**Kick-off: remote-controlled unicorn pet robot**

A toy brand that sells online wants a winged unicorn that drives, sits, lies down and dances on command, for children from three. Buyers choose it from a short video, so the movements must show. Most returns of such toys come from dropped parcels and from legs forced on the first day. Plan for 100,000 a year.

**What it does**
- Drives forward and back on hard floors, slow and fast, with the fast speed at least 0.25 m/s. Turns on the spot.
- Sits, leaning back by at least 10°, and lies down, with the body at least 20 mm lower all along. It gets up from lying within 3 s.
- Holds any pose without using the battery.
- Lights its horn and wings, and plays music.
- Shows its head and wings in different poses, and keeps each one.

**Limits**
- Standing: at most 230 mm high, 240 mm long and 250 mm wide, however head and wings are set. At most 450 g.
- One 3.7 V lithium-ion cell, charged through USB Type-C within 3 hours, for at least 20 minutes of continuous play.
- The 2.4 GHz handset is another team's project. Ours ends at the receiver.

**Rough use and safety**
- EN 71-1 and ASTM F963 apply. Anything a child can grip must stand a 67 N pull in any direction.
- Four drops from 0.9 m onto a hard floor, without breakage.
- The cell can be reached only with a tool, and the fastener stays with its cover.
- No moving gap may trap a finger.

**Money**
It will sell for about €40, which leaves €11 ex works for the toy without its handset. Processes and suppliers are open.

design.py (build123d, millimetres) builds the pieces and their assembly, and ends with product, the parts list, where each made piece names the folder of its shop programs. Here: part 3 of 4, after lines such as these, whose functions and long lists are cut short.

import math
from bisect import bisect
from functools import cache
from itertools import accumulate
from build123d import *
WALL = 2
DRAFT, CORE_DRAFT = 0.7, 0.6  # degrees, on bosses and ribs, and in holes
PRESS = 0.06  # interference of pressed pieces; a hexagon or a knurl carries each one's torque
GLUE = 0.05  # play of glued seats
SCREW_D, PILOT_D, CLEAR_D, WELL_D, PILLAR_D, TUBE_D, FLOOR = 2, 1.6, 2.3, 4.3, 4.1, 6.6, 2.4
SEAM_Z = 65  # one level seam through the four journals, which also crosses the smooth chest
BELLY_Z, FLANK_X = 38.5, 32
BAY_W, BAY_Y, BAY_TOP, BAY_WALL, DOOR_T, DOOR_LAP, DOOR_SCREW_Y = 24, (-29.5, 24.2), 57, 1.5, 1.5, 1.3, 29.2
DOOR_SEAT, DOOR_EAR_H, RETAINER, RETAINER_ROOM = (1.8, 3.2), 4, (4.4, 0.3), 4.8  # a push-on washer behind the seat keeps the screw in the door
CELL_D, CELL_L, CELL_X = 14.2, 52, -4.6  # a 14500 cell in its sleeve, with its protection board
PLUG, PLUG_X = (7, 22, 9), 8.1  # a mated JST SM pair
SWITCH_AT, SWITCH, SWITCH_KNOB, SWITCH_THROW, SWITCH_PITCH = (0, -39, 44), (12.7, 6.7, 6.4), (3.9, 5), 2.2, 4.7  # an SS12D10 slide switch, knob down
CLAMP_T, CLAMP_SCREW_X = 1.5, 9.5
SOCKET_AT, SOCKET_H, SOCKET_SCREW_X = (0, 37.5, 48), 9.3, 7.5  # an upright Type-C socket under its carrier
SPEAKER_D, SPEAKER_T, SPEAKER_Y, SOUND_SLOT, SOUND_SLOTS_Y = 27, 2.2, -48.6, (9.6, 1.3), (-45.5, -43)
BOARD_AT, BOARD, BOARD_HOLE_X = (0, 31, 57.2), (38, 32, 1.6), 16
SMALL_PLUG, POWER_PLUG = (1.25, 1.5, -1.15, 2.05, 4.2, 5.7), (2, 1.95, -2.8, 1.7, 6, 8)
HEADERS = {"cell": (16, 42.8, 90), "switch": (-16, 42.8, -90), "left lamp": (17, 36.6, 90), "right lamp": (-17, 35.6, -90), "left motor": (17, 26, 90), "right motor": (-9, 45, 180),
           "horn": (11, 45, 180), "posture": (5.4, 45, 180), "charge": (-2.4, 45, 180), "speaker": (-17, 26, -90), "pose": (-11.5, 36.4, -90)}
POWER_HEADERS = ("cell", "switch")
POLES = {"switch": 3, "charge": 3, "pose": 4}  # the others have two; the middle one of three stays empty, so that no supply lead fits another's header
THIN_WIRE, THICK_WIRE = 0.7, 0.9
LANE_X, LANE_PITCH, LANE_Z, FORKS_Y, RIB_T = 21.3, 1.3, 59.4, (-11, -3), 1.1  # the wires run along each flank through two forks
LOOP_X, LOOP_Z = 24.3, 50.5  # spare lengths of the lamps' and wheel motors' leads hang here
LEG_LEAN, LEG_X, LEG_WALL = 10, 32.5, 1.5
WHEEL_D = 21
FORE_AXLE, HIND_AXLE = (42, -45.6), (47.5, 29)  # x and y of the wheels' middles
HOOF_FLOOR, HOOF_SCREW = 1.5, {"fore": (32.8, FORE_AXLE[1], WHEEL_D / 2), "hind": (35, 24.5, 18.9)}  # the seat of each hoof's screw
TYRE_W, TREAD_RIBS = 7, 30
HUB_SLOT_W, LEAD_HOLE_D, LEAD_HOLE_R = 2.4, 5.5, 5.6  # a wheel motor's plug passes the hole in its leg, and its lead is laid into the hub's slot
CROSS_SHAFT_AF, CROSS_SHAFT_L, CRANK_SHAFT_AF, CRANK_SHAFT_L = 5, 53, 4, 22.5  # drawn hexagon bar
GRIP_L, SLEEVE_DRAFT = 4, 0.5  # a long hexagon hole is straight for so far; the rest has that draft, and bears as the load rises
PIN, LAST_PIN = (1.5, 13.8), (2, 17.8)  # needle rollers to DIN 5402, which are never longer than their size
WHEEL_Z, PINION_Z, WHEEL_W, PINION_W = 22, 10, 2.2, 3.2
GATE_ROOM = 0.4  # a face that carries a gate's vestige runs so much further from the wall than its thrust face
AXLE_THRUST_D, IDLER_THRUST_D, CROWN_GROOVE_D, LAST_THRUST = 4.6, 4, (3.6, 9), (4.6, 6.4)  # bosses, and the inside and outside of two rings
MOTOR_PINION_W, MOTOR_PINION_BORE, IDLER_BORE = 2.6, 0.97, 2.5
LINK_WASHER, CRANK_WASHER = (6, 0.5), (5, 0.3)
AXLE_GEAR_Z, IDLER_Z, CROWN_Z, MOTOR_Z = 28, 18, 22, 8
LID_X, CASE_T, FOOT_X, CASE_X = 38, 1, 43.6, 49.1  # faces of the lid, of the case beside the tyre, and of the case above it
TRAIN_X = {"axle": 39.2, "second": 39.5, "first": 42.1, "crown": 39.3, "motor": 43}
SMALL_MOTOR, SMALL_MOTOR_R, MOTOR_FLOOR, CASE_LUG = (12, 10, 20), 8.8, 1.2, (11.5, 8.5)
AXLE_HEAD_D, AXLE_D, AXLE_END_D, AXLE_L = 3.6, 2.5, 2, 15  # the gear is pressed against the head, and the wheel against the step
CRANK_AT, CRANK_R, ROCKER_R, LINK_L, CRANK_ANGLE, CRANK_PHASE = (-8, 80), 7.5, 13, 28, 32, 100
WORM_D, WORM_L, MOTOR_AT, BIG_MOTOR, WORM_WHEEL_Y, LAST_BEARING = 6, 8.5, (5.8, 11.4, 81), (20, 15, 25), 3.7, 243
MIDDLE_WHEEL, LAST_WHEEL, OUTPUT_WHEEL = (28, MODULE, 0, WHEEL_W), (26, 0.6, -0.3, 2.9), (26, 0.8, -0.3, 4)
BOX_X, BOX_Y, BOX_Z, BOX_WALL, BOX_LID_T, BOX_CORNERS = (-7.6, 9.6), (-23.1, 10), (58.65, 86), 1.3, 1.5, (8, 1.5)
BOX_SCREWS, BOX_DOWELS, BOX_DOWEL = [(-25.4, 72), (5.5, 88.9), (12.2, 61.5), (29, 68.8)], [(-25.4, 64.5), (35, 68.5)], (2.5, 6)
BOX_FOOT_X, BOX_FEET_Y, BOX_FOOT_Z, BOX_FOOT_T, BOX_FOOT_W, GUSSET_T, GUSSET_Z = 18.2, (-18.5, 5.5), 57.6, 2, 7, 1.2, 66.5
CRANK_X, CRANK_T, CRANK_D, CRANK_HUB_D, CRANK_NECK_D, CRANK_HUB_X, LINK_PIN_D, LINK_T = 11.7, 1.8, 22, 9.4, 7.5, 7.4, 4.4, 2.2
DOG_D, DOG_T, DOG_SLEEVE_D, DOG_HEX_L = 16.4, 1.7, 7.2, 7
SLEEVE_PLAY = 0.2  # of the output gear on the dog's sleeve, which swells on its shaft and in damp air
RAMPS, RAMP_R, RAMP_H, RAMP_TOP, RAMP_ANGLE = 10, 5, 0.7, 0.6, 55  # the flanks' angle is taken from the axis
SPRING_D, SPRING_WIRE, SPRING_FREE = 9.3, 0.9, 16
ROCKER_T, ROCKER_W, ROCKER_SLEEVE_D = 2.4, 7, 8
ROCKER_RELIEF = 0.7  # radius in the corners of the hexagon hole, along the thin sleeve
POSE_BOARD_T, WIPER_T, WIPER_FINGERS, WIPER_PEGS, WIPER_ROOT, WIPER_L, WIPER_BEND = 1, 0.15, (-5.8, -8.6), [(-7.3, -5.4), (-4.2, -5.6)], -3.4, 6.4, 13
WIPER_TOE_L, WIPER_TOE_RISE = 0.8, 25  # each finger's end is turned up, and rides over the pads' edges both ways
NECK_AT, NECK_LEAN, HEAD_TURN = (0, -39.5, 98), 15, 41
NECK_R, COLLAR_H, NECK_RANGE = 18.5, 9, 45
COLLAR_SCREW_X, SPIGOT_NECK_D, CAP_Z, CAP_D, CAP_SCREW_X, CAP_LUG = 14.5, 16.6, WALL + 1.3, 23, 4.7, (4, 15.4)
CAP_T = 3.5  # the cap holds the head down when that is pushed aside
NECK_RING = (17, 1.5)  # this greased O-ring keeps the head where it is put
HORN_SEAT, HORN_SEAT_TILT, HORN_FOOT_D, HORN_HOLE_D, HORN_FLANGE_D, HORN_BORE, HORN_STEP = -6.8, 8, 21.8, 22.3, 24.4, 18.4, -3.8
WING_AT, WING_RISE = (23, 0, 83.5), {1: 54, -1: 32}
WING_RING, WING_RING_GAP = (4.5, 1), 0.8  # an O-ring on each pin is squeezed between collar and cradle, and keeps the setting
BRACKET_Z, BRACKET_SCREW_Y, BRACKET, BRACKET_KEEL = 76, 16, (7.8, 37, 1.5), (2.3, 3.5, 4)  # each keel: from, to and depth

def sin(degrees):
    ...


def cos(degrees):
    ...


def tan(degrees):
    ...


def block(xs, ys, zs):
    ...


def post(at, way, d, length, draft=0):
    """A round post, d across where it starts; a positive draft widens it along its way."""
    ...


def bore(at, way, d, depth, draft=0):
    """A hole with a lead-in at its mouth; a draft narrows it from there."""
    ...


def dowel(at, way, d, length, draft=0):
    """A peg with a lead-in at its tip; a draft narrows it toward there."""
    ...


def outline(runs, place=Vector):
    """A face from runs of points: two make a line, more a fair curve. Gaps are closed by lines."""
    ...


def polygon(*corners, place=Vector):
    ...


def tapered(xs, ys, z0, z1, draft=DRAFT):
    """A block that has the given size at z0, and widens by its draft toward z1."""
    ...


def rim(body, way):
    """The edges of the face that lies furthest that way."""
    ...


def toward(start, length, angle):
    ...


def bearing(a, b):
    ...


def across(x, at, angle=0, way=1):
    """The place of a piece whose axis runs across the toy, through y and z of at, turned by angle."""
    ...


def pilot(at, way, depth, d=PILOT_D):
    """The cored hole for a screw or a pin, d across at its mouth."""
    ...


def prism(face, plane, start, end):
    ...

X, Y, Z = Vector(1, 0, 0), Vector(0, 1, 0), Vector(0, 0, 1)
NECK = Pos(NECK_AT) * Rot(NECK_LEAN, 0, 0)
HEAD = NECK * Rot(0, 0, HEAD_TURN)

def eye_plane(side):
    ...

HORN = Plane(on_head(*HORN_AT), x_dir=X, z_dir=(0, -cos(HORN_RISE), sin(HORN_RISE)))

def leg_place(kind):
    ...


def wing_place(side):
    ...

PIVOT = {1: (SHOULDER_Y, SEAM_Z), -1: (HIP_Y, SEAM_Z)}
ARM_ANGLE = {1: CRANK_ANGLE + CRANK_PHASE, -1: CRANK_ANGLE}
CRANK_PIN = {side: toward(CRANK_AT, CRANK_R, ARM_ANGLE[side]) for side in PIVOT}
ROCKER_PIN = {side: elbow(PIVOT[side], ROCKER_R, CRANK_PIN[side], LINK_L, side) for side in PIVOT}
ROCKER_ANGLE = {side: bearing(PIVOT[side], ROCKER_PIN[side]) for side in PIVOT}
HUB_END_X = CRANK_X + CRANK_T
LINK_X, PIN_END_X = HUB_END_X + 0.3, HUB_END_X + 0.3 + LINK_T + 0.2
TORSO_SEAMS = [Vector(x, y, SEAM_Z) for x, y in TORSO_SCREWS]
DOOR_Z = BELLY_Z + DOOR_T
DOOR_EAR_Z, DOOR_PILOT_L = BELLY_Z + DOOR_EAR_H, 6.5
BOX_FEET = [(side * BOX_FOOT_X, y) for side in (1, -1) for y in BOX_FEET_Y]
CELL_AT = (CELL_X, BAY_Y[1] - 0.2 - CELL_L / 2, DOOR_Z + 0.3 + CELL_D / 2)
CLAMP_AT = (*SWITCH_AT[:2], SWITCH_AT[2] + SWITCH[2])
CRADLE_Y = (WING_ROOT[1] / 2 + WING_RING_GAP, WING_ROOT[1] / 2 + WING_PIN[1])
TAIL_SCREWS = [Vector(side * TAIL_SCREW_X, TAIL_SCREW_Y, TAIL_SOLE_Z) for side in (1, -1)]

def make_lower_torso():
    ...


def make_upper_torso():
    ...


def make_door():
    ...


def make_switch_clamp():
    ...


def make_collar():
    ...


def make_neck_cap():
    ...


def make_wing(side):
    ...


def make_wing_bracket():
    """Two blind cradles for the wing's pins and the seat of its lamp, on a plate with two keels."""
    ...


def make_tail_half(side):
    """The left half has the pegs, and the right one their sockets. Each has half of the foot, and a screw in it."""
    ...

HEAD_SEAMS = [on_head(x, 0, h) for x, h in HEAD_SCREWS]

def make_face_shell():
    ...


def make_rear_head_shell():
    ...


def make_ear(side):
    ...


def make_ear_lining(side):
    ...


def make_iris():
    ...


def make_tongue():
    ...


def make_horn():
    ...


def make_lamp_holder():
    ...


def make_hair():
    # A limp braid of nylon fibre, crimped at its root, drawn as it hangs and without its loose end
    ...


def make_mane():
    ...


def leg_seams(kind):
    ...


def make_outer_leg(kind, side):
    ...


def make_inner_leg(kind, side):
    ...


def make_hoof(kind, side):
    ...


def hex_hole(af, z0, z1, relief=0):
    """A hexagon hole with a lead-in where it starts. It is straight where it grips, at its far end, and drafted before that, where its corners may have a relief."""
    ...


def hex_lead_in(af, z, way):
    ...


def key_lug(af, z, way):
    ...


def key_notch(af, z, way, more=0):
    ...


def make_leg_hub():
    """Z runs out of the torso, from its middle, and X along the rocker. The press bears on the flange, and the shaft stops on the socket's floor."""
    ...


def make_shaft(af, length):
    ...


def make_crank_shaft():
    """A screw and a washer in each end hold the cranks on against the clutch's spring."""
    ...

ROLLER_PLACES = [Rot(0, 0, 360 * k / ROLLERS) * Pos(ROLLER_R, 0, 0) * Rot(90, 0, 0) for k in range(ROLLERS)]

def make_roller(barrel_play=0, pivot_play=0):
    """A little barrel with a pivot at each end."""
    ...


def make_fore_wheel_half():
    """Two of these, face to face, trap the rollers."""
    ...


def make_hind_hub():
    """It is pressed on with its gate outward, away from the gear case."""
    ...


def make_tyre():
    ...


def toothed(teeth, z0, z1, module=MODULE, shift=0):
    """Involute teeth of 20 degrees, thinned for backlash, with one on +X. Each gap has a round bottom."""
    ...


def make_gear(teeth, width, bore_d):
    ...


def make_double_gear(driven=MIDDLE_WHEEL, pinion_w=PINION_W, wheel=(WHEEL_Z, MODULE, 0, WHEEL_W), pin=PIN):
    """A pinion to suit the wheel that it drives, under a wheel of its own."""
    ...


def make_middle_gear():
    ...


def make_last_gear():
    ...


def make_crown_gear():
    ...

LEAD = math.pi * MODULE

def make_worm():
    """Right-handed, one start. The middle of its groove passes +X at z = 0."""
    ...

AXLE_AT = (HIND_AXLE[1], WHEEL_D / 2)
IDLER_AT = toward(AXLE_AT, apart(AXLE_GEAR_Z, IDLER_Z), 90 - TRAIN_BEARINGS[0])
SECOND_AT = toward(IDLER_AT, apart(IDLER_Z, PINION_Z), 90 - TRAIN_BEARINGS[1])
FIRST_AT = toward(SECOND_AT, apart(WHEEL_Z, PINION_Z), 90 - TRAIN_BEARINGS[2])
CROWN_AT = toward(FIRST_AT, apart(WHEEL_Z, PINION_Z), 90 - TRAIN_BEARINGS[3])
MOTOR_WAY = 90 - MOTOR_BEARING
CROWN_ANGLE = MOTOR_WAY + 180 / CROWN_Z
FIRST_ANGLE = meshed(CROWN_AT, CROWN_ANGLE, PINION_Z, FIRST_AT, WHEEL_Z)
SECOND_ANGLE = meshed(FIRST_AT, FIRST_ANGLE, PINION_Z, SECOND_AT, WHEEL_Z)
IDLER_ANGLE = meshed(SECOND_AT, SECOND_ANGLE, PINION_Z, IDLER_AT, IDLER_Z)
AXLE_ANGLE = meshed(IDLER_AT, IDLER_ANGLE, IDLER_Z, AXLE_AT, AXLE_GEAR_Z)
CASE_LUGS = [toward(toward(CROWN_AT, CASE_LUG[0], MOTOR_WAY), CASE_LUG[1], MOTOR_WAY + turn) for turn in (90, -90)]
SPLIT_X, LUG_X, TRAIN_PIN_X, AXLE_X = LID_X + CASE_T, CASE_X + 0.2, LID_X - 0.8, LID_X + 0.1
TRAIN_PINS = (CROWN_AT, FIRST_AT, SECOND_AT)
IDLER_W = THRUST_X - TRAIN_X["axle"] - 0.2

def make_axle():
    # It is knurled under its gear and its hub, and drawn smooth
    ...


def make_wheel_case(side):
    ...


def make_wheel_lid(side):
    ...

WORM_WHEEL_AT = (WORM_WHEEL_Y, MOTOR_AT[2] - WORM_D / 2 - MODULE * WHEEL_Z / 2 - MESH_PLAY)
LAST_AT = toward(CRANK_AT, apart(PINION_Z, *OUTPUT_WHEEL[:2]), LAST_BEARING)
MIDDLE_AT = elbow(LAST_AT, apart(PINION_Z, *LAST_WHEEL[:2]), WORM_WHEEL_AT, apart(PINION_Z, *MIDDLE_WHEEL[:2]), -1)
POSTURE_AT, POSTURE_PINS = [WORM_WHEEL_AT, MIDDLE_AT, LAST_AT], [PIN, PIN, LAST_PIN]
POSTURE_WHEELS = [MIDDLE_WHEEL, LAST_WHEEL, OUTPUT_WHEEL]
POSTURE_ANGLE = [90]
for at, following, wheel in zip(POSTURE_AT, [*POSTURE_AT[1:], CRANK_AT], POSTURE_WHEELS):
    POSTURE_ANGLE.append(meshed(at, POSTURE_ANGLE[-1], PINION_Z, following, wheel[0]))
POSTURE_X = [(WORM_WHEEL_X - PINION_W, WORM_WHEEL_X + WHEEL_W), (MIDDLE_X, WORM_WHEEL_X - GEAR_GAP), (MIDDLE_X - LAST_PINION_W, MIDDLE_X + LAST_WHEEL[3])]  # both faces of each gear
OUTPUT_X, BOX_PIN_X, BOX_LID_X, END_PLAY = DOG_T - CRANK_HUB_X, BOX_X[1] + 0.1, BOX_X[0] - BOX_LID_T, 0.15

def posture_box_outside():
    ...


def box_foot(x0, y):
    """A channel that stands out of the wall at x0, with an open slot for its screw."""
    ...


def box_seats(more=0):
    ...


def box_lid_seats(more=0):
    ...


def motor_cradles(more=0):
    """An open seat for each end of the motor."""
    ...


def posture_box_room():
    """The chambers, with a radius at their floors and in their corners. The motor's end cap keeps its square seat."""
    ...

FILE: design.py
def make_posture_gearbox():
    with BuildPart() as box:
        add(posture_box_outside())
        add(posture_box_room(), mode=Mode.SUBTRACT)
        add([*(box_foot(BOX_X[1] + BOX_WALL, y) for y in BOX_FEET_Y), post((BOX_X[1] + 1, *CRANK_AT), X, CRANK_HUB_D + 3, CRANK_X - 1.1 - BOX_X[1])])
        add(motor_cradles(), mode=Mode.SUBTRACT)
        add([post((faces[1] + END_PLAY, *at), X, pin[0] + 2, BOX_X[1] + 0.5 - faces[1], DRAFT) for at, faces, pin in zip(POSTURE_AT, POSTURE_X, POSTURE_PINS)])
        add([*box_seats(), bore((CRANK_X - 0.1, *CRANK_AT), -X, CRANK_HUB_D + 0.25, 3)], mode=Mode.SUBTRACT)
        add([pilot((BOX_X[0], *at), X, 7.5) for at in BOX_SCREWS] + [bore((BOX_X[0], *at), X, BOX_DOWEL[0] + GLUE, BOX_DOWEL[1] + 0.5, CORE_DRAFT) for at in BOX_DOWELS], mode=Mode.SUBTRACT)
    return box.part


def make_posture_gearbox_lid():
    """Its two dowels enter the box before the gears' pins reach their seats."""
    (wide, thick, length), (x, y, z) = BIG_MOTOR, MOTOR_AT
    with BuildPart() as lid:
        add(posture_box_outside().faces().sort_by(Axis.X)[0])
        extrude(amount=BOX_LID_T, dir=-X)
        add([tapered((y + along - 0.6, y + along + 0.6), (z - 6, z + 6), x - thick / 2, BOX_X[0]).moved(Plane.YZ.location) for along in (4, length - 4)])  # ribs that press the motor down
        add([post((faces[0] - END_PLAY, *at), -X, pin[0] + 2, faces[0] - BOX_X[0], DRAFT) for at, faces, pin in zip(POSTURE_AT, POSTURE_X, POSTURE_PINS)])
        thrust = (POSTURE_X[-1][0] - END_PLAY, *LAST_AT)  # the last gear runs on a ring, clear of the gate round its bore
        add(post(thrust, -X, LAST_THRUST[1], thrust[0] - BOX_X[0], DRAFT))
        add(post(thrust, -X, LAST_THRUST[0], GATE_ROOM), mode=Mode.SUBTRACT)
        add([box_foot(BOX_LID_X, at) for at in BOX_FEET_Y] + [dowel((BOX_X[0], *at), X, *BOX_DOWEL, CORE_DRAFT) for at in BOX_DOWELS])
        add(box_lid_seats(), mode=Mode.SUBTRACT)
        add([bore((BOX_LID_X, *CRANK_AT), X, CRANK_NECK_D + 0.25, BOX_LID_T), *(post((BOX_LID_X, *at), X, CLEAR_D, BOX_LID_T) for at in BOX_SCREWS)], mode=Mode.SUBTRACT)
    return lid.part


def clutch_ramps(z, more=0):
    """The dog's ridges; or, made longer, the grooves for them."""
    half = RAMP_TOP / 2 + RAMP_H * tan(RAMP_ANGLE)
    section = polygon((-half, z), (half, z), (RAMP_TOP / 2, z + RAMP_H), (-RAMP_TOP / 2, z + RAMP_H))
    ridge = prism(section, Plane.YZ, RAMP_R - more, DOG_D / 2 - 0.2 + more)
    return [ridge.rotate(Axis.Z, 360 * k / RAMPS) for k in range(RAMPS)]


def make_output_gear():
    """It turns and slides on the dog's round sleeve, which takes no torque from it, and is sprung onto the dog's ridges."""
    teeth, module, shift, width = OUTPUT_WHEEL
    with BuildPart() as gear:
        add(toothed(teeth, 0, width, module, shift).rotate(Axis.Z, (POSTURE_ANGLE[-1] - CRANK_ANGLE) % (360 / teeth)))
        add([*clutch_ramps(0, 0.2), bore((0, 0, 0), Z, DOG_SLEEVE_D + SLEEVE_PLAY, width)], mode=Mode.SUBTRACT)
    return gear.part


def make_clutch_dog():
    """It is pressed on the shaft, spaces the two cranks, and clocks each by a notch."""
    length = 2 * CRANK_HUB_X
    with BuildPart() as dog:
        add([post((0, 0, 0), Z, DOG_D, DOG_T), post((0, 0, DOG_T), Z, DOG_SLEEVE_D, length - DOG_T, -SLEEVE_DRAFT), *clutch_ramps(DOG_T)])
        add([hex_hole(CRANK_SHAFT_AF - PRESS, DOG_HEX_L, 0), post((0, 0, DOG_HEX_L), Z, CRANK_SHAFT_AF + 1, length - DOG_HEX_L, SLEEVE_DRAFT)], mode=Mode.SUBTRACT)
        add([key_notch(CRANK_SHAFT_AF, 0, 1), key_notch(CRANK_SHAFT_AF, length, -1)], mode=Mode.SUBTRACT)
    return dog.part


def link_pin(r):
    pin = post((r, 0, CRANK_T), Z, LINK_PIN_D, PIN_END_X - CRANK_X - CRANK_T)
    return pin.fuse(post((r, 0, CRANK_T), Z, LINK_PIN_D + 1.6, LINK_X - 0.1 - CRANK_X - CRANK_T))


STAKE_D, STAKE_HEAD = 1.4, (2.3, 0.5)

def crank_counterbore():
    return post((0, 0, CRANK_SHAFT_L / 2 - CRANK_X), Z, CRANK_WASHER[0] + 0.2, 3)


def make_crank(side, staked=False):
    """The left crank has its hexagon turned back by the phase. The right one carries the wiper on two pegs, which are staked over it."""
    end, turn = CRANK_HUB_X - CRANK_X, CRANK_ANGLE - ARM_ANGLE[side]
    with BuildPart() as crank:
        add([post((0, 0, 0), Z, CRANK_D, CRANK_T), link_pin(CRANK_R), key_lug(CRANK_SHAFT_AF, end, -1).rotate(Axis.Z, turn)])
        if side > 0:
            add(post((0, 0, 0), -Z, CRANK_HUB_D, -end))
        else:
            add([post((0, 0, 0), -Z, CRANK_NECK_D, -end), post((0, 0, 0), -Z, CRANK_HUB_D, CRANK_X + BOX_LID_X - END_PLAY)])
            peg_l = WIPER_T + (0 if staked else STAKE_HEAD[1] * (STAKE_HEAD[0] / STAKE_D) ** 2)
            add([post((*at, 0), -Z, STAKE_D, peg_l) for at in WIPER_PEGS] + [post((*at, -WIPER_T), -Z, *STAKE_HEAD) for at in WIPER_PEGS if staked])
        add([hex_hole(CRANK_SHAFT_AF - PRESS, end, CRANK_SHAFT_L / 2 - CRANK_X).rotate(Axis.Z, turn), post((CRANK_R, 0, 0), Z, PILOT_D, 6), crank_counterbore()], mode=Mode.SUBTRACT)
    return crank.part


def make_rocker():
    """Its sleeve reaches from one leg's hub to the other's, and clocks each by a notch."""
    end = -HUB_END_X - CRANK_X
    with BuildPart() as rocker:
        with BuildSketch(Plane.XY.offset(CRANK_T)):
            SlotCenterPoint((ROCKER_R / 2, 0), (ROCKER_R, 0), ROCKER_W)
            Circle(ROCKER_SLEEVE_D / 2 + 0.3)
        extrude(amount=-ROCKER_T, taper=DRAFT)
        add([post((0, 0, CRANK_T - ROCKER_T), -Z, ROCKER_SLEEVE_D, CRANK_T - ROCKER_T - end, -SLEEVE_DRAFT), link_pin(ROCKER_R)])
        add([hex_hole(CROSS_SHAFT_AF - PRESS, end, CRANK_T, ROCKER_RELIEF), hex_lead_in(CROSS_SHAFT_AF - PRESS, CRANK_T, -1)], mode=Mode.SUBTRACT)
        add([key_notch(CROSS_SHAFT_AF, CRANK_T, -1), key_notch(CROSS_SHAFT_AF, end, 1), post((ROCKER_R, 0, CRANK_T - ROCKER_T), Z, PILOT_D, 7)], mode=Mode.SUBTRACT)
    return rocker.part


def make_link():
    with BuildPart() as link:
        with BuildSketch():
            SlotCenterPoint((LINK_L / 2, 0), (LINK_L, 0), 4.6)
            with Locations((0, 0), (LINK_L, 0)):
                Circle(3.8)
                Circle(LINK_PIN_D / 2 + 0.1, mode=Mode.SUBTRACT)
        extrude(amount=LINK_T)
    return link.part


WIPER_W, WIPER_R = 1.2, 0.5
WIPER_BASE = [(WIPER_FINGERS[1] - WIPER_W / 2, WIPER_ROOT), (WIPER_FINGERS[1] - WIPER_W / 2, -6), (-7.6, -7.4), (-2.6, -7.4), (-2.6, -4.2), (-3.4, WIPER_ROOT)]


def make_wiper():
    """Two sprung fingers bridge the pose board's ring and its three pads."""
    centre = (WIPER_ROOT, -WIPER_T - WIPER_R)
    inner, outer = ([toward(centre, r, 90 - WIPER_BEND * k / 2) for k in range(3)] for r in (WIPER_R, WIPER_R + WIPER_T))
    toe_centre = toward(toward(outer[-1], WIPER_L, -WIPER_BEND), WIPER_R, 90 - WIPER_BEND)
    upper, lower = ([toward(toe_centre, r, (WIPER_BEND + WIPER_TOE_RISE) * k / 2 - WIPER_BEND - 90) for k in range(3)] for r in (WIPER_R, WIPER_R + WIPER_T))
    finger = outline([outer, upper, [toward(side[-1], WIPER_TOE_L, WIPER_TOE_RISE) for side in (upper, lower)], lower[::-1], inner[::-1]])
    with BuildPart() as wiper:
        with BuildSketch():
            add(polygon(*WIPER_BASE))
            with Locations(*WIPER_PEGS):
                Circle(STAKE_D / 2 + 0.05, mode=Mode.SUBTRACT)
        extrude(amount=WIPER_T, dir=-Z)
        add([prism(finger, Plane.YZ, x - WIPER_W / 2, x + WIPER_W / 2) for x in WIPER_FINGERS])
    return wiper.part


POSE_BOARD = [(-20.3, -11.8), (11.5, -11.8), (22, -1), (22, 11.8), (-5, 11.8), (-20.3, -4)]  # about the crank's axis
POSE_PADS, POSE_HOLE_D = [(20, 4.6 + 1.7 * k) for k in range(4)], CRANK_HUB_D + 0.5


def pose_board_holes():
    return [(CRANK_AT[0] - y, z - CRANK_AT[1]) for y, z in BOX_SCREWS[:2]]


def make_pose_board():
    with BuildPart() as board:
        with BuildSketch():
            add(polygon(*[(-u, v) for u, v in POSE_BOARD[::-1]]))
            Circle(POSE_HOLE_D / 2, mode=Mode.SUBTRACT)
            with Locations(*pose_board_holes()):
                Circle(1.1, mode=Mode.SUBTRACT)
        extrude(amount=POSE_BOARD_T)
    return board.part


def make_main_board():
    with BuildPart() as board:
        with BuildSketch():
            Rectangle(*BOARD[:2])
            with Locations((BOARD_HOLE_X, 0), (-BOARD_HOLE_X, 0)):
                Circle(1.1, mode=Mode.SUBTRACT)
        extrude(amount=BOARD[2])
    return board.part


def make_spring():
    # Three coils between two closed ends, drawn as the tube that they fill
    with BuildPart() as spring:
        with BuildSketch():
            Circle(SPRING_D / 2)
            Circle(SPRING_D / 2 - SPRING_WIRE, mode=Mode.SUBTRACT)
        extrude(amount=CRANK_HUB_X - OUTPUT_X - OUTPUT_WHEEL[3])
    return spring.part


# Bought parts

def make_screw(length):
    with BuildPart() as screw:
        with BuildSketch(Plane.XZ):
            Polygon((0, -length), (0.2, -length), (SCREW_D / 2, 1.6 - length), (SCREW_D / 2, 0), (1.9, 0), (1.9, 0.96), (1.3, 1.66), (0, 1.66), align=None)
        revolve(axis=Axis.Z)
        with BuildSketch(Plane.XY.offset(1.66)):
            Rectangle(2, 0.45)
            Rectangle(0.45, 2)
        extrude(amount=-0.9, mode=Mode.SUBTRACT)
    return screw.part


def make_crank_screw():
    with BuildPart() as screw:
        with BuildSketch(Plane.XZ):
            Polygon((0, -5), (0.75, -5), (1, -4.75), (1, 0), (2, 0), (2, 0.7), (1.2, 1.6), (0, 1.6), align=None)  # ISO 7045, M2 x 5
        revolve(axis=Axis.Z)
        with BuildSketch(Plane.XY.offset(1.6)):
            Rectangle(2, 0.45)
            Rectangle(0.45, 2)
        extrude(amount=-0.9, mode=Mode.SUBTRACT)
    return screw.part


def make_washer(d, thick, bore_d=2.2):
    with BuildPart() as washer:
        with BuildSketch():
            Circle(d / 2)
            Circle(bore_d / 2, mode=Mode.SUBTRACT)
        extrude(amount=thick)
    return washer.part


def make_pin(d, length):
    with BuildPart() as pin:
        add(post((0, 0, 0), Z, d, length))
        chamfer(pin.edges().filter_by(GeomType.CIRCLE), d / 10)
    return pin.part


def make_o_ring(bore, cord):
    with BuildPart() as ring:
        Torus((bore + cord) / 2, cord / 2)
    return ring.part


def make_motor(size, nose, tail, shaft_d):
    """A flat can, its shaft along +Z from the front face, with two solder tags at the back."""
    wide, thick, length = size
    with BuildPart() as motor:
        with BuildSketch():
            Circle(wide / 2)
            Rectangle(thick, wide, mode=Mode.INTERSECT)
        extrude(amount=-length)
        fillet(rim(motor.part, Z), thick / 20)  # the can is drawn
        add([post((0, 0, 0), Z, *nose), post((0, 0, -length), -Z, *tail)])
        add([block((-0.7, 0.7), (end * 3.4, end * 3.7), (-length, -length - tail[1] - 1.5)) for end in (1, -1)])
        add(post((0, 0, -length / 2), Z, shaft_d + 0.04, length), mode=Mode.SUBTRACT)
    return motor.part


def make_motor_shaft(size, d, length):
    # Its knurled end is drawn smooth
    with BuildPart() as shaft:
        add(post((0, 0, 0.05 - size[2] / 2), Z, d, length + size[2] / 2 - 0.05))
        chamfer(shaft.edges().sort_by(Axis.Z)[-1], d / 10)
    return shaft.part


def make_led():
    with BuildPart() as led:
        add([post((0, 0, 0), Z, 3.8, 1), post((0, 0, 1), Z, 3, 2.66), Solid.make_sphere(1.5, Plane.XY.offset(3.66), 0, 90)])
        add([block((end * 1, end * 1.5), (-0.25, 0.25), (-4, 0)) for end in (1, -1)])
    return led.part


def make_cell():
    with BuildPart() as cell:
        Cylinder(CELL_D / 2, CELL_L)
        fillet(cell.edges().filter_by(GeomType.CIRCLE), 0.8)
    return cell.part


def make_cell_plug():
    # Plug and socket are drawn mated, as one
    with BuildPart() as plug:
        Box(PLUG[0], PLUG[1], PLUG[2] - 2, align=(Align.CENTER, Align.CENTER, Align.MIN))
        Box(3, PLUG[1] - 8, PLUG[2], align=(Align.CENTER, Align.CENTER, Align.MIN))
    return plug.part


def make_header(poles, sizes):
    pitch, end, back, front, high, _ = sizes
    half = (poles - 1) * pitch / 2 + end
    with BuildPart() as header:
        add(block((-half, half), (back, front), (0, high)))
        add([block((0.5 - half, half - 0.5), (back + 0.45, front - 0.45), (1.4, high)), block((-0.5, 0.5), (0, front), (1.4, high))], mode=Mode.SUBTRACT)
    return header.part


def make_plug(poles, sizes):
    pitch, end, back, front, high, mated = sizes
    half = (poles - 1) * pitch / 2 + end
    with BuildPart() as plug:
        add([block((0.49 - half, half - 0.49), (back + 0.44, front - 0.44), (1.4, high)), block((-0.45, 0.45), (0, front), (2, high)), block((-half, half), (back, front), (high, mated))])
    return plug.part


def make_speaker():
    with BuildPart() as speaker:
        add([post((0, 0, 0), Z, SPEAKER_D, SPEAKER_T), post((0, 0, SPEAKER_T), Z, 14, 2.3)])
        add(Solid.make_cone(SPEAKER_D / 2 - 1.8, 4, 1.4), mode=Mode.SUBTRACT)
    return speaker.part


def make_switch():
    (long, wide, high), half = SWITCH, SWITCH_KNOB[0] / 2
    with BuildPart() as switch:
        add([block((-long / 2, long / 2), (-wide / 2, wide / 2), (0, high)), *(block((k * SWITCH_PITCH - 0.65, k * SWITCH_PITCH + 0.65), (-0.4, 0.4), (high, high + 6)) for k in (-1, 0, 1))])
        reach = half + SWITCH_THROW / 2
        add([block((-reach, reach), (-half - 0.05, half + 0.05), (0, 1)), block((-reach - 1, reach + 1), (-half - 0.55, half + 0.55), (0.5, 3))], mode=Mode.SUBTRACT)
    return switch.part


def make_switch_knob():
    half = SWITCH_KNOB[0] / 2
    with BuildPart() as knob:
        add([block((-half, half), (-half, half), (-SWITCH_KNOB[1], 1)), block((-half - 1, half + 1), (-half - 0.5, half + 0.5), (0.52, 2.98))])
    return knob.part


def make_socket():
    with BuildPart() as socket:
        with BuildSketch():
            Rectangle(2 * SOCKET_SCREW_X + 4.6, 5.6)
            with Locations((SOCKET_SCREW_X, 0), (-SOCKET_SCREW_X, 0)):
                Circle(1.1, mode=Mode.SUBTRACT)
        extrude(amount=1.6)
        add(block((-4.5, 4.5), (-2, 2), (0, 4)))
        with BuildSketch():
            SlotOverall(8.9, 3.2)
        extrude(amount=-SOCKET_H)
        with BuildSketch(Plane.XY.offset(-SOCKET_H)):
            SlotOverall(8.34, 2.56)  # USB Type-C receptacle
            Rectangle(6.7, 0.7, mode=Mode.SUBTRACT)
        extrude(amount=6.2, mode=Mode.SUBTRACT)
    return socket.part


# Where things go

SIDES = (1, -1)  # left, right
KINDS = {1: "fore", -1: "hind"}
MOTOR_DIR = Vector(0, cos(MOTOR_WAY), sin(MOTOR_WAY))
BIG_MOTOR_PLACE = Plane(MOTOR_AT, x_dir=X, z_dir=-Y).location
HOLDER = HEAD * HORN.offset(HORN_STEP).location


def flip(side, at):
    return Vector(side * Vector(at).X, Vector(at).Y, Vector(at).Z)


def driven(at, way):
    """The place of a screw that bears there and goes in that way."""
    return Plane(at, z_dir=-way).location


def on_motor_axis(side, r):
    return Plane(Vector(side * TRAIN_X["motor"], *CROWN_AT) + MOTOR_DIR * r, x_dir=X * -side, z_dir=-MOTOR_DIR).location


def header_place(name):
    x, y, turn = HEADERS[name]
    return Pos(x, y, BOARD_AT[2] + BOARD[2]) * Rot(0, 0, turn)


def copies(*names):
    """"Screw-1:3" stands for the first three screws."""
    runs = [(name, *map(int, numbers.split(":"))) for name, numbers in (each.rsplit("-", 1) for each in names)]
    return [f"{name}-{k}" for name, *ends in runs for k in range(ends[0], ends[-1] + 1)]


def wire(d, colour, *corners):
    """A wire along straight runs, rounded at each corner. A body's name among the corners holds for those after it."""
    body, points, through = "torso", [], []
    for corner in corners:
        if isinstance(corner, str):
            body = corner
        else:
            points.append((body, Vector(corner)))
    ways = [(b - a).normalized() for (_, a), (_, b) in zip(points, points[1:])]
    for (body, at), before, after in zip(points, [None, *ways], [*ways, None]):
        reach = 3.1 * d * tan(before.get_angle(after) / 2) if before and after else 0
        through += [[body, [round(c, 2) for c in at + way * sign * reach], [round(c, 3) for c in way]] for way, sign in ((before, -1), (after, 1)) if way]
    return {"d": d, "finish": f"{colour} plastic", "through": through}


def into_plug(name, pole, rise):
    """The last two corners of a wire that comes down into a plug, pole pitches from its middle."""
    pitch, *_, mated = POWER_PLUG if name in POWER_HEADERS else SMALL_PLUG
    at = (header_place(name) * Pos(pole * pitch, 0, mated)).position
    return at + Z * rise, at


def harness():
    wires, thin, thick, (_, socket_y, socket_z), (_, switch_y, switch_z) = [], THIN_WIRE, THICK_WIRE, SOCKET_AT, SWITCH_AT
    board_side, outer_lane, plug_top = BOARD[0] / 2 + 0.7, LANE_X + LANE_PITCH, BOARD_AT[2] + BOARD[2] + SMALL_PLUG[-1]
    for e, colour in ((-1, "red"), (1, "black")):
        plug_z, h = DOOR_Z + 3.6, e / 2
        cell_x = CELL_X + math.sqrt(CELL_D ** 2 / 4 - (CELL_AT[2] - plug_z) ** 2)

        def lane(side, k):
            return [(side * x, y, LANE_Z + k) for x, y in ((LANE_X, -26), (LANE_X, 22), (board_side, 28), (board_side, 35.6 - k))] + [(side * board_side, 35.6 - k, 70.3 + k)]

        tag_x, tag_z, speaker_y = SWITCH_PITCH * (0.5 + h), switch_z + SWITCH[2] + 4.5 + 0.6 * e, into_plug("speaker", h, 0)[1].Y
        wires += [
            wire(thick, colour, (cell_x, 18.5 + e, plug_z), (PLUG_X + e, 18.5 + e, plug_z), (PLUG_X + e, PLUG[1] / 2, plug_z)),
            wire(thick, colour, (PLUG_X + e, -PLUG[1] / 2, plug_z), (PLUG_X + e, -18, plug_z), (6 + h, -25, 47), (1.6 + h, -31.6, 52), (1.6 + h, -31.6, LANE_Z - h), *lane(1, -h), *into_plug("cell", -h, 3.5 - h)),
            wire(thick, colour, (tag_x, switch_y + 0.4, tag_z), (tag_x, -35, tag_z), (-11, -35, tag_z), *lane(-1, h), *into_plug("switch", -e, 3.5 + h)),
            wire(thin, colour, (h * 4 - 3, SPEAKER_Y + SPEAKER_T, 56.5), (h * 4 - 3, -42.5 + h, 56.5), (-15, -41.5, 56.5 + h), *((-outer_lane, *at) for at in ((-29, LANE_Z + 0.4 * e), (speaker_y, LANE_Z + 0.4 * e), (speaker_y, plug_top + 3))), *into_plug("speaker", h, 3)),
            wire(thin, colour, *((HEADERS["charge"][0] - e * SMALL_PLUG[0], *at) for at in ((socket_y + 2, socket_z + 3), (45, socket_z + 3), (49.5, 58), (49.5, plug_top + 2.7))), *into_plug("charge", e, 2.7)),
        ]
        tag = Vector(MOTOR_AT) + (0.7, BIG_MOTOR[2] + 3.2, -3.55 * e)
        wires.append(wire(thin, colour, tag, tag + X * (3.5 - h), (tag.X + 3.5 - h, tag.Y, 72.5), *into_plug("posture", h, 3)))
        lead = HOLDER * Pos(e * 1.25, 0, -6.5)
        down = [(NECK * Pos(0.4 * e, 0, z)).position for z in (12, -17)]
        over_gearbox = [(x + h, y, z) for x, y, z in ((4, -27, 83), (4, -20, 89.8), (4, -10, 93.6), (4, 2, 93.9), (16.4, 9, 89), (16.4, 41, 82))]
        wires.append(wire(thin, colour, "neck", lead.position, (lead * Pos(0, 0, -8)).position, (HEAD * Pos(h, 9, 36)).position, down[0], "torso", down[1], *over_gearbox, (11 + h * SMALL_PLUG[0], 45, 74), into_plug("horn", -h, 0)[1]))
        for side, hand in ((1, "left"), (-1, "right")):
            lead_x, lamp_z, loop_x = WING_AT[0] + e * 1.25, BRACKET_Z - 3.2, LOOP_X + 0.8 * h
            spare = [(lead_x, 0, BRACKET_Z - 5), (lead_x, 0, 68), (loop_x, 0, 63), (loop_x, 0, LOOP_Z), (loop_x, 5.5, LOOP_Z), (loop_x, 5.5, lamp_z), (loop_x, 19, lamp_z), (board_side + 0.8 * h, 26, lamp_z), (board_side + 0.8 * h, 30, lamp_z)]
            wires.append(wire(thin, colour, *(flip(side, at) for at in spare), *into_plug(f"{hand} lamp", side * h, lamp_z - plug_top)))
            tag, hole = toward(toward(CROWN_AT, SMALL_MOTOR_R + SMALL_MOTOR[2] + 1.9, MOTOR_WAY), 3.55 * e, MOTOR_WAY + 90), toward(PIVOT[-1], LEAD_HOLE_R + 0.8 * h, ROCKER_ANGLE[-1] + 180)
            rise_y = HEADERS["left motor"][1] + h * SMALL_PLUG[0]
            slack = [(loop_x, hole[0], LOOP_Z), (loop_x, rise_y, LOOP_Z), (loop_x, rise_y, plug_top + 5 + h)]  # a hanging loop for the swing of the leg
            slack += [(14.4, y, plug_top + 5 + h) for y in (32.5, 40.5) if side < 0]
            wires.append(wire(thin, colour, "hips", *((side * x, *at) for x, at in ((TRAIN_X["motor"] - 0.7, tag), (35.6, tag), (35.6, hole), (loop_x, hole))), "torso", *(flip(side, at) for at in slack), *into_plug(f"{hand} motor", side * h, 5 + h)))
    for k, (colour, (u, v)) in enumerate(zip(("blue", "green", "yellow", "black"), POSE_PADS)):
        x, z = BOX_LID_X - POSE_BOARD_T - thin / 2, CRANK_AT[1] + v
        wires.append(wire(thin, colour, (x, CRANK_AT[0] + u, z), (x, 20, z), *into_plug("pose", 1.5 - k, z - 2 - plug_top)))
    return wires


if __name__ == "__main__":
    screw = {length: make_screw(length) for length in (5, 6, 8, 12)}
    double_gear, led, iris, bracket, hub, roller, wheel_half = make_double_gear(), make_led(), make_iris(), make_wing_bracket(), make_leg_hub(), make_roller(), make_fore_wheel_half()
    fore, hind = leg_place("fore"), leg_place("hind")
    fore_wheels = [across(side * FORE_AXLE[0], (FORE_AXLE[1], WHEEL_D / 2), -90) for side in SIDES]
    link_pins = [(side, pins[side]) for side in SIDES for pins in (CRANK_PIN, ROCKER_PIN)]
    small_headers = [name for name in HEADERS if name not in (*POWER_HEADERS, *POLES)]
    right_crank = across(-CRANK_X, CRANK_AT, ARM_ANGLE[-1], -1)
    assembly = Compound(children=[
        Location() * make_lower_torso(),  # Lower torso-1
        Location() * make_upper_torso(),  # Upper torso-1
        *[driven(at - Z * FLOOR, Z) * screw[8] for at in TORSO_SEAMS],  # Torso screw
        Location() * make_door(),  # Battery door-1
        driven((0, DOOR_SCREW_Y, BELLY_Z + DOOR_SEAT[0]), Z) * screw[8],  # Door screw-1
        Pos(0, DOOR_SCREW_Y, DOOR_EAR_Z - RETAINER[1]) * make_washer(*RETAINER, SCREW_D - PRESS),  # Door screw retainer-1
        Pos(CELL_AT) * Rot(90, 0, 0) * make_cell(),  # Cell-1
        Pos(PLUG_X, 0, DOOR_Z + 0.1) * make_cell_plug(),  # Cell plug-1
        Pos(SWITCH_AT) * make_switch(),  # Power switch-1
        Pos(SWITCH_AT) * Pos(SWITCH_THROW / 2, 0, 0) * make_switch_knob(),  # Power switch slider-1
        Pos(CLAMP_AT) * make_switch_clamp(),  # Switch clamp-1
        *[Pos(CLAMP_AT) * Pos(side * CLAMP_SCREW_X, 0, CLAMP_T) * screw[6] for side in SIDES],  # Switch screw
        Pos(SOCKET_AT) * make_socket(),  # Charging socket-1
        *[Pos(SOCKET_AT) * Pos(side * SOCKET_SCREW_X, 0, 1.6) * screw[6] for side in SIDES],  # Socket screw
        Pos(0, SPEAKER_Y, SEAM_Z) * Rot(-90, 0, 0) * make_speaker(),  # Speaker-1
        Pos(BOARD_AT) * make_main_board(),  # Main board-1
        *[Pos(BOARD_AT) * Pos(side * BOARD_HOLE_X, 0, BOARD[2]) * screw[6] for side in SIDES],  # Board screw
        header_place("cell") * make_header(2, POWER_PLUG),  # Power header-1
        header_place("cell") * make_plug(2, POWER_PLUG),  # Power plug-1
        header_place("switch") * make_header(POLES["switch"], POWER_PLUG),  # Switch header-1
        header_place("switch") * make_plug(POLES["switch"], POWER_PLUG),  # Switch plug-1
        *[header_place(name) * make_header(2, SMALL_PLUG) for name in small_headers],  # Small header
        *[header_place(name) * make_plug(2, SMALL_PLUG) for name in small_headers],  # Small plug
        header_place("charge") * make_header(POLES["charge"], SMALL_PLUG),  # Charge header-1
        header_place("charge") * make_plug(POLES["charge"], SMALL_PLUG),  # Charge plug-1
        header_place("pose") * make_header(POLES["pose"], SMALL_PLUG),  # Pose header-1
        header_place("pose") * make_plug(POLES["pose"], SMALL_PLUG),  # Pose plug-1
        Location() * make_tail_half(1),  # Left tail half-1
        Location() * make_tail_half(-1),  # Right tail half-1
        *[driven(at - Z * FLOOR, Z) * screw[8] for at in TAIL_SCREWS],  # Tail screw
        wing_place(1) * make_wing(1),  # Left wing-1
        wing_place(-1) * make_wing(-1),  # Right wing-1
        *[Pos(flip(side, WING_AT)) * Pos(0, end * (CRADLE_Y[0] - WING_RING_GAP / 2), 0) * Rot(90, 0, 0) * make_o_ring(*WING_RING) for side in SIDES for end in SIDES],  # Wing friction ring
        *[Pos(side * WING_AT[0], WING_AT[1], BRACKET_Z) * bracket for side in SIDES],  # Wing bracket
        *[Pos(side * WING_AT[0], WING_AT[1], BRACKET_Z - 1) * led for side in SIDES],  # Wing LED
        *[driven((side * WING_AT[0], end * BRACKET_SCREW_Y, BRACKET_Z), Z) * screw[6] for side in SIDES for end in SIDES],  # Bracket screw
        NECK * make_collar(),  # Collar-1
        *[NECK * driven((side * COLLAR_SCREW_X, 0, -COLLAR_H - WALL), Z) * screw[8] for side in SIDES],  # Collar screw
        NECK * Pos(0, 0, (WALL + CAP_Z) / 2) * make_o_ring(*NECK_RING),  # Neck friction ring-1
        NECK * Pos(0, 0, CAP_Z) * make_neck_cap(),  # Neck cap-1
        *[NECK * Pos(side * CAP_SCREW_X, 0, CAP_Z + CAP_T) * screw[8] for side in SIDES],  # Neck screw
        HEAD * make_face_shell(),  # Face shell-1
        HEAD * make_rear_head_shell(),  # Rear head shell-1
        *[HEAD * driven(at + Y * FLOOR, -Y) * screw[8] for at in HEAD_SEAMS],  # Head screw
        HEAD * make_ear(1),  # Left ear-1
        HEAD * make_ear(-1),  # Right ear-1
        HEAD * make_ear_lining(1),  # Left ear lining-1
        HEAD * make_ear_lining(-1),  # Right ear lining-1
        *[HEAD * eye_plane(side).location * iris for side in SIDES],  # Iris
        HEAD * make_tongue(),  # Tongue-1
        HEAD * HORN.location * make_horn(),  # Horn-1
        HOLDER * make_lamp_holder(),  # Horn lamp holder-1
        HOLDER * Pos(0, 0, -2.5) * led,  # Horn LED-1
        HEAD * make_hair(),  # Hair lock-1
        HEAD * make_mane(),  # Mane-1
        Location() * make_posture_gearbox(),  # Posture gearbox-1
        Location() * make_posture_gearbox_lid(),  # Posture gearbox lid-1
        *[driven((BOX_LID_X - POSE_BOARD_T * (k < 2), *at), X) * screw[8] for k, at in enumerate(BOX_SCREWS)],  # Gearbox screw
        *[Pos(*at, BOX_FOOT_Z + BOX_FOOT_T) * screw[8] for at in BOX_FEET],  # Foot screw
        BIG_MOTOR_PLACE * make_motor(BIG_MOTOR, (6, 1.6), (10, 2), 2),  # Posture motor-1
        BIG_MOTOR_PLACE * make_motor_shaft(BIG_MOTOR, 2, 9.5),  # Posture motor shaft-1
        Plane((MOTOR_AT[0], WORM_WHEEL_Y + 3 * LEAD, MOTOR_AT[2]), x_dir=-Z, z_dir=-Y).location * make_worm(),  # Worm-1
        *[across(BOX_PIN_X, at, 0, -1) * make_pin(*PIN) for at in POSTURE_AT[:2]],  # Posture gear pin
        across(BOX_PIN_X, LAST_AT, 0, -1) * make_pin(*LAST_PIN),  # Last gear pin-1
        *[place * double_gear for place in [across(POSTURE_X[0][0], WORM_WHEEL_AT, POSTURE_ANGLE[0]), *(across(side * TRAIN_X[name], at, angle, side) for side in SIDES for name, at, angle in (("first", FIRST_AT, FIRST_ANGLE), ("second", SECOND_AT, SECOND_ANGLE)))]],  # Double gear
        across(POSTURE_X[1][0], MIDDLE_AT, POSTURE_ANGLE[1]) * make_middle_gear(),  # Middle gear-1
        across(POSTURE_X[2][0], LAST_AT, POSTURE_ANGLE[2]) * make_last_gear(),  # Last gear-1
        across(OUTPUT_X, CRANK_AT, CRANK_ANGLE) * make_output_gear(),  # Output gear-1
        across(-CRANK_HUB_X, CRANK_AT, CRANK_ANGLE) * make_clutch_dog(),  # Clutch dog-1
        across(OUTPUT_X + OUTPUT_WHEEL[3], CRANK_AT) * make_spring(),  # Clutch spring-1
        across(0, CRANK_AT, CRANK_ANGLE + 30) * make_crank_shaft(),  # Crank shaft-1
        *[across(side * CRANK_SHAFT_L / 2, CRANK_AT, 0, side) * make_washer(*CRANK_WASHER) for side in SIDES],  # Crank washer
        *[across(side * (CRANK_SHAFT_L / 2 + CRANK_WASHER[1]), CRANK_AT, 0, side) * make_crank_screw() for side in SIDES],  # Crank screw
        across(CRANK_X, CRANK_AT, ARM_ANGLE[1]) * make_crank(1),  # Shoulder crank-1
        right_crank * make_crank(-1, staked=True),  # Hip crank-1
        right_crank * make_wiper(),  # Wiper-1
        across(BOX_LID_X, CRANK_AT, 180, -1) * make_pose_board(),  # Pose board-1
        *[across(side * LINK_X, CRANK_PIN[side], bearing(CRANK_PIN[side], ROCKER_PIN[side]), side) * make_link() for side in SIDES],  # Link
        *[across(side * CRANK_X, PIVOT[side], ROCKER_ANGLE[side], side) * make_rocker() for side in SIDES],  # Rocker
        *[across(side * PIN_END_X, at, 0, side) * make_washer(*LINK_WASHER) for side, at in link_pins],  # Link washer
        *[across(side * (PIN_END_X + LINK_WASHER[1]), at, 0, side) * screw[5] for side, at in link_pins],  # Link screw
        *[across(0, PIVOT[end], ROCKER_ANGLE[end] + 30) * make_shaft(CROSS_SHAFT_AF, CROSS_SHAFT_L) for end in KINDS],  # Cross shaft
        *[across(0, PIVOT[end], ROCKER_ANGLE[end], side) * hub for end in KINDS for side in SIDES],  # Leg hub
        *[across(side * (LEG_X + FLOOR), PIVOT[end], 0, side) * screw[8] for end in KINDS for side in SIDES],  # Hub screw
        fore * make_inner_leg("fore", 1),  # Left foreleg inner shell-1
        fore * make_outer_leg("fore", 1),  # Left foreleg outer shell-1
        fore * make_hoof("fore", 1),  # Left fore hoof-1
        fore * make_inner_leg("fore", -1),  # Right foreleg inner shell-1
        fore * make_outer_leg("fore", -1),  # Right foreleg outer shell-1
        fore * make_hoof("fore", -1),  # Right fore hoof-1
        hind * make_inner_leg("hind", 1),  # Left hind leg inner shell-1
        hind * make_outer_leg("hind", 1),  # Left hind leg outer shell-1
        hind * make_hoof("hind", 1),  # Left hind hoof-1
        hind * make_inner_leg("hind", -1),  # Right hind leg inner shell-1
        hind * make_outer_leg("hind", -1),  # Right hind leg outer shell-1
        hind * make_hoof("hind", -1),  # Right hind hoof-1
        *[leg_place(kind) * driven(flip(side, at - X * FLOOR), X * side) * screw[8] for kind in KINDS.values() for side in SIDES for at in leg_seams(kind)],  # Leg screw
        *[driven(flip(side, HOOF_SCREW["fore"]), X * side) * screw[12] for side in SIDES],  # Fore hoof screw
        *[driven(flip(side, HOOF_SCREW["hind"]), X * side) * screw[8] for side in SIDES],  # Hind hoof screw
        *[wheel * turn * wheel_half for wheel in fore_wheels for turn in (Location(), Rot(0, 0, 90) * Rot(180, 0, 0))],  # Fore wheel half
        *[wheel * place * roller for wheel in fore_wheels for place in ROLLER_PLACES],  # Roller
        Location() * make_wheel_case(1),  # Left wheel gear case-1
        Location() * make_wheel_lid(1),  # Left wheel gear lid-1
        Location() * make_wheel_case(-1),  # Right wheel gear case-1
        Location() * make_wheel_lid(-1),  # Right wheel gear lid-1
        *[driven((side * LID_X, *at), X * side) * screw[6] for side in SIDES for at in CASE_LUGS],  # Case screw
        *[on_motor_axis(side, SMALL_MOTOR_R) * make_motor(SMALL_MOTOR, (4, 1.2), (4, 0.6), 1) for side in SIDES],  # Wheel motor
        *[on_motor_axis(side, SMALL_MOTOR_R) * make_motor_shaft(SMALL_MOTOR, 1, 4.2) for side in SIDES],  # Wheel motor shaft
        *[on_motor_axis(side, SMALL_MOTOR_R - 1.6) * make_gear(MOTOR_Z, MOTOR_PINION_W, MOTOR_PINION_BORE) for side in SIDES],  # Motor pinion
        *[across(side * TRAIN_X["crown"], CROWN_AT, CROWN_ANGLE, side) * make_crown_gear() for side in SIDES],  # Crown gear

        *[across(side * TRAIN_PIN_X, at, 0, side) * make_pin(*PIN) for side in SIDES for at in TRAIN_PINS],  # Wheel gear pin
        *[across(side * TRAIN_X["axle"], IDLER_AT, IDLER_ANGLE, side) * make_gear(IDLER_Z, IDLER_W, IDLER_BORE) for side in SIDES],  # Idler
        *[across(side * TRAIN_X["axle"], AXLE_AT, AXLE_ANGLE, side) * make_gear(AXLE_GEAR_Z, IDLER_W, AXLE_D - PRESS) for side in SIDES],  # Axle gear
        *[across(side * AXLE_X, AXLE_AT, 0, side) * make_axle() for side in SIDES],  # Axle
        *[across(side * HIND_AXLE[0], AXLE_AT, 0, side) * make_hind_hub() for side in SIDES],  # Hind wheel hub
        *[across(side * HIND_AXLE[0], AXLE_AT, 180 / TREAD_RIBS - 90) * make_tyre() for side in SIDES],  # Tyre
    ])

    def made(name, material, finish, **more):
        return {name: {"folder": name.lower().replace(" ", "_"), "material": material, "finish": finish, **more}}

    def toward_of(place, way):
        return [round(c, 5) for c in (place * Pos(way)).position - place.position]

    def hinge(name, on, at, axis=X, **more):
        return {"name": name, "type": "hinge", "on": on, "moves": name, "at": list(at), "axis": list(axis), **more}

    def put(*names, way=None, travel=25, **more):
        names = [name for each in names for name in ([each] if each[0] == "@" else copies(each))]
        return {"put": names, **({"from": list(way), "travel": travel} if way else {}), **more}

    def group(name, *steps):
        return {"group": name, "steps": list(steps)}

    WHITE, PINK, ROSE, GREY, IVORY = "#f6f6f4 plastic", "#f7bccb plastic", "#e8327c plastic", "#9aa0a8 plastic", "#f0ece0 plastic"
    HANDS = [("Left", 1, 1), ("Right", -1, 2)]  # name, side, and the number of its copies
    POM = "acetal (POM)"
    pieces = {}
    for names, material, finish in [
        (["Lower torso", "Upper torso", "Battery door"], "ABS", PINK),
        (["Collar", "Left tail half", "Right tail half", *(f"{hand} {kind} hoof" for hand, *_ in HANDS for kind in KINDS.values())], "ABS", ROSE),
        (["Face shell", "Rear head shell", "Neck cap", "Horn lamp holder", "Wing bracket", "Switch clamp", *(f"{hand} {leg} {half} shell" for hand, *_ in HANDS for leg in ("foreleg", "hind leg") for half in ("inner", "outer"))], "ABS", WHITE),
        (["Left ear", "Right ear"], "PVC", WHITE),
        (["Left ear lining", "Right ear lining"], "PVC", "#e9a6b8 plastic"),
        (["Iris"], "PC", "#b81440 plastic"),
        (["Tongue"], "ABS", "#c4141c plastic"),
        (["Horn"], "PC", "#f2a4c4 translucent plastic"),
        (["Left wing", "Right wing"], "PC", "#ee4a5e translucent plastic"),
        (["Mane"], "PVC", "#b078d8 translucent plastic"),
        (["Posture gearbox", "Posture gearbox lid", *(f"{hand} wheel gear {half}" for hand, *_ in HANDS for half in ("case", "lid"))], "ABS", GREY),
        (["Double gear", "Middle gear", "Output gear", "Shoulder crank", "Link", "Rocker", "Leg hub", "Idler", "Axle gear"], POM, IVORY),
        (["Motor pinion", "Crown gear", "Worm", "Clutch dog"], "PA6", IVORY),
        (["Last gear"], "PA6-GF30", "black plastic"),
        (["Axle"], "cold-heading steel C10C", "zinc steel"),
        (["Fore wheel half", "Roller", "Hind wheel hub"], POM, "#e4e2e0 plastic"),
        (["Tyre"], "TPE", "black rubber"),
        (["Crank shaft", "Cross shaft"], "free-cutting steel 11SMnPb30", "steel"),
        (["Clutch spring"], "spring steel", "steel"),
        (["Main board", "Pose board"], "FR4", "green"),
    ]:
        for name in names:
            pieces |= made(name, material, finish)
    pieces |= made("Hip crank", POM, IVORY, set=True) | made("Wiper", "phosphor bronze", "bronze", flexible=True)
    for length, names in {5: ["Link"], 6: ["Switch", "Socket", "Board", "Bracket", "Case"], 8: ["Door", "Hind hoof", "Torso", "Tail", "Collar", "Neck", "Head", "Gearbox", "Foot", "Hub", "Leg"], 12: ["Fore hoof"]}.items():
        pieces |= {f"{name} screw": {"bought": f"TAPPING {SCREW_D}x{length}"} for name in names}
    posture_motor = "DC motor 130, 3.7 V, 10000 rpm, 1.3 mN m rated, 0.9 A stall, with knurled shaft and 100 nF"
    wheel_motor = "DC motor N30, 3.7 V, 12000 rpm, 0.5 mN m rated, 0.5 A stall, with knurled shaft and 100 nF"
    power_switch = "slide switch SS12D10, 2 A"
    pieces |= {
        "Posture motor": {"bought": posture_motor, "material": "steel", "finish": "zinc steel", "grams": 17},
        "Posture motor shaft": {"bought": posture_motor, "material": "steel", "finish": "steel", "grams": 0.6},
        "Wheel motor": {"bought": wheel_motor, "material": "steel", "finish": "zinc steel", "grams": 7},
        "Wheel motor shaft": {"bought": wheel_motor, "material": "steel", "finish": "steel", "grams": 0.1},
        "Power switch": {"bought": power_switch, "material": "steel", "finish": "zinc steel", "grams": 1.5},
        "Power switch slider": {"bought": power_switch, "material": "PA6", "finish": "black plastic", "grams": 0.2},
        "Cell": {"bought": "lithium-ion cell 14500, 3.7 V 400 mAh, with lead, and a protection board that has its own thermistor", "material": "steel", "finish": "#12a0e8 plastic", "grams": 18},
        "Cell plug": {"bought": "JST SM plug and socket, 2 poles, 3 A", "material": "PA6", "finish": "black plastic", "grams": 1.2},
        "Charging socket": {"bought": "upright USB Type-C socket on its carrier, 5 V, with 5.1 k pull-downs", "material": "steel", "finish": "nickel", "grams": 1.5},
        "Speaker": {"bought": "speaker 27 mm, 16 ohm 0.5 W", "material": "steel", "finish": "black plastic", "grams": 4.5},
        "Hair lock": {"bought": "braided lock of nylon doll hair, crimped", "material": "nylon cord", "finish": "#8a2c9c plastic", "grams": 4},
        **{f"{kind} {name}": {"bought": f"{series} {part}, {poles} poles, {amps} A", "material": "PA6", "finish": IVORY, "grams": grams}
           for kind, series, poles, amps, grams in (("Power", "JST PH", 2, 2, 0.15), ("Switch", "JST PH", POLES["switch"], 2, 0.22), ("Small", "Molex PicoBlade", 2, 1, 0.06),
                                                    ("Charge", "Molex PicoBlade", POLES["charge"], 1, 0.09), ("Pose", "Molex PicoBlade", POLES["pose"], 1, 0.12)) for name, part in (("header", "pin header"), ("plug", "crimp housing"))},
        "Wing LED": {"bought": "LED 3"},
        "Horn LED": {"bought": "LED 3"},
        "Neck friction ring": {"bought": "ORING {}x{}".format(*NECK_RING)},
        "Wing friction ring": {"bought": "ORING {}x{}".format(*WING_RING)},
        "Link washer": {"bought": "washer 2.2 x 6 x 0.5", "material": "steel", "finish": "zinc steel", "grams": 0.1},
        "Door screw retainer": {"bought": "push-on retaining washer for a 2 mm screw", "material": "PA6", "finish": IVORY, "grams": 0.01},
        **{f"{name} gear pin": {"bought": "needle roller DIN 5402, {} x {}".format(*pin), "material": "bearing steel 100Cr6", "finish": "steel", "grams": grams} for name, pin, grams in (("Posture", PIN, 0.19), ("Wheel", PIN, 0.19), ("Last", LAST_PIN, 0.44))},
        "Crank screw": {"bought": "ISO7045 M2x5"},  # bought with a locking patch on its thread
        "Crank washer": {"bought": "ISO7089 M2"},
    }

    def leg_copies(kind):
        leg, k = ("foreleg", 0) if kind == "fore" else ("hind leg", 1)
        shells = [f"{hand} {name}-1" for hand, *_ in HANDS for name in (f"{leg} inner shell", f"{leg} outer shell", f"{kind} hoof")]
        return shells + copies(f"Cross shaft-{k + 1}", f"Rocker-{k + 1}", f"Link washer-{2 * k + 2}", f"Link screw-{2 * k + 2}", f"Leg hub-{2 * k + 1}:{2 * k + 2}", f"Hub screw-{2 * k + 1}:{2 * k + 2}", f"Leg screw-{4 * k + 1}:{4 * k + 4}", f"{kind.title()} hoof screw-1:2")

    neck_axis, face_way, horn_way = Vector(toward_of(NECK, Z)), Vector(toward_of(HEAD, -Y)), Vector(toward_of(HOLDER, Z))
    posture_gears = copies("Double gear-1", "Middle gear-1", "Last gear-1")
    bodies = {
        "torso": ["Lower torso-1"],
        "neck": copies("Face shell-1", "Rear head shell-1", "Head screw-1:4", "Left ear-1", "Right ear-1", "Left ear lining-1", "Right ear lining-1", "Iris-1:2", "Tongue-1", "Horn-1", "Horn lamp holder-1", "Horn LED-1", "Hair lock-1", "Mane-1"),
        "switch": ["Power switch slider-1"],
        # The output gear turns with the crank until the clutch slips, and then on the dog
        "crank": copies("Crank shaft-1", "Shoulder crank-1", "Hip crank-1", "Wiper-1", "Output gear-1", "Clutch dog-1", "Clutch spring-1", "Crank washer-1:2", "Crank screw-1:2", "Link washer-1", "Link screw-1", "Link washer-3", "Link screw-3"),
        "shoulder link": ["Link-1"],
        "hip link": ["Link-2"],
        "shoulders": leg_copies("fore"),
        "hips": leg_copies("hind") + copies(*(f"{hand} wheel gear {half}-1" for hand, *_ in HANDS for half in ("case", "lid")), "Case screw-1:4", "Wheel motor-1:2", "Wheel gear pin-1:6"),
        "posture rotor": ["Posture motor shaft-1", "Worm-1"],
        **{f"posture gear {k}": [gear] for k, gear in enumerate(posture_gears, 1)},
    }
    joints = [
        hinge("crank", "torso", (0, *CRANK_AT)),
        hinge("shoulder link", "crank", (LINK_X, *CRANK_PIN[1])),
        hinge("hip link", "crank", (-LINK_X, *CRANK_PIN[-1])),
        hinge("shoulders", "torso", (0, *PIVOT[1])),
        hinge("hips", "torso", (0, *PIVOT[-1])),
        *(hinge(f"posture gear {k}", "torso", (0, *at)) for k, at in enumerate(POSTURE_AT, 1)),
        hinge("posture rotor", "torso", MOTOR_AT, Y),
        hinge("neck", "torso", NECK_AT, neck_axis, range=[-NECK_RANGE - HEAD_TURN, NECK_RANGE - HEAD_TURN], holds_by=["Neck friction ring-1", "Face shell-1"]),
        {"name": "switch", "type": "slide", "on": "torso", "moves": "switch", "at": list(SWITCH_AT), "axis": [1, 0, 0], "range": [-SWITCH_THROW, 0], "holds_by": ["Power switch-1", "Power switch slider-1"]},
    ]
    couples = [
        {"follows": "posture gear 3", "drive": "crank", "ratio": -OUTPUT_WHEEL[0] / PINION_Z, "between": ["Last gear-1", "Output gear-1"]},
        *({"follows": f"posture gear {k}", "drive": f"posture gear {k + 1}", "ratio": -POSTURE_WHEELS[k - 1][0] / PINION_Z, "between": posture_gears[k - 1:k + 1]} for k in (2, 1)),
        {"follows": "posture rotor", "drive": "posture gear 1", "ratio": WHEEL_Z, "between": ["Worm-1", "Double gear-1"]},
    ]
    joins = [[a, b, "press"] for a, b in [
        ("Worm-1", "Posture motor shaft-1"), ("Door screw retainer-1", "Door screw-1"),
        ("Shoulder crank-1", "Crank shaft-1"), ("Clutch dog-1", "Crank shaft-1"), ("Hip crank-1", "Crank shaft-1"),
        *((f"Rocker-{k}", f"Cross shaft-{k}") for k in (1, 2)), *((f"Leg hub-{k}", f"Cross shaft-{(k + 1) // 2}") for k in (1, 2, 3, 4))]]
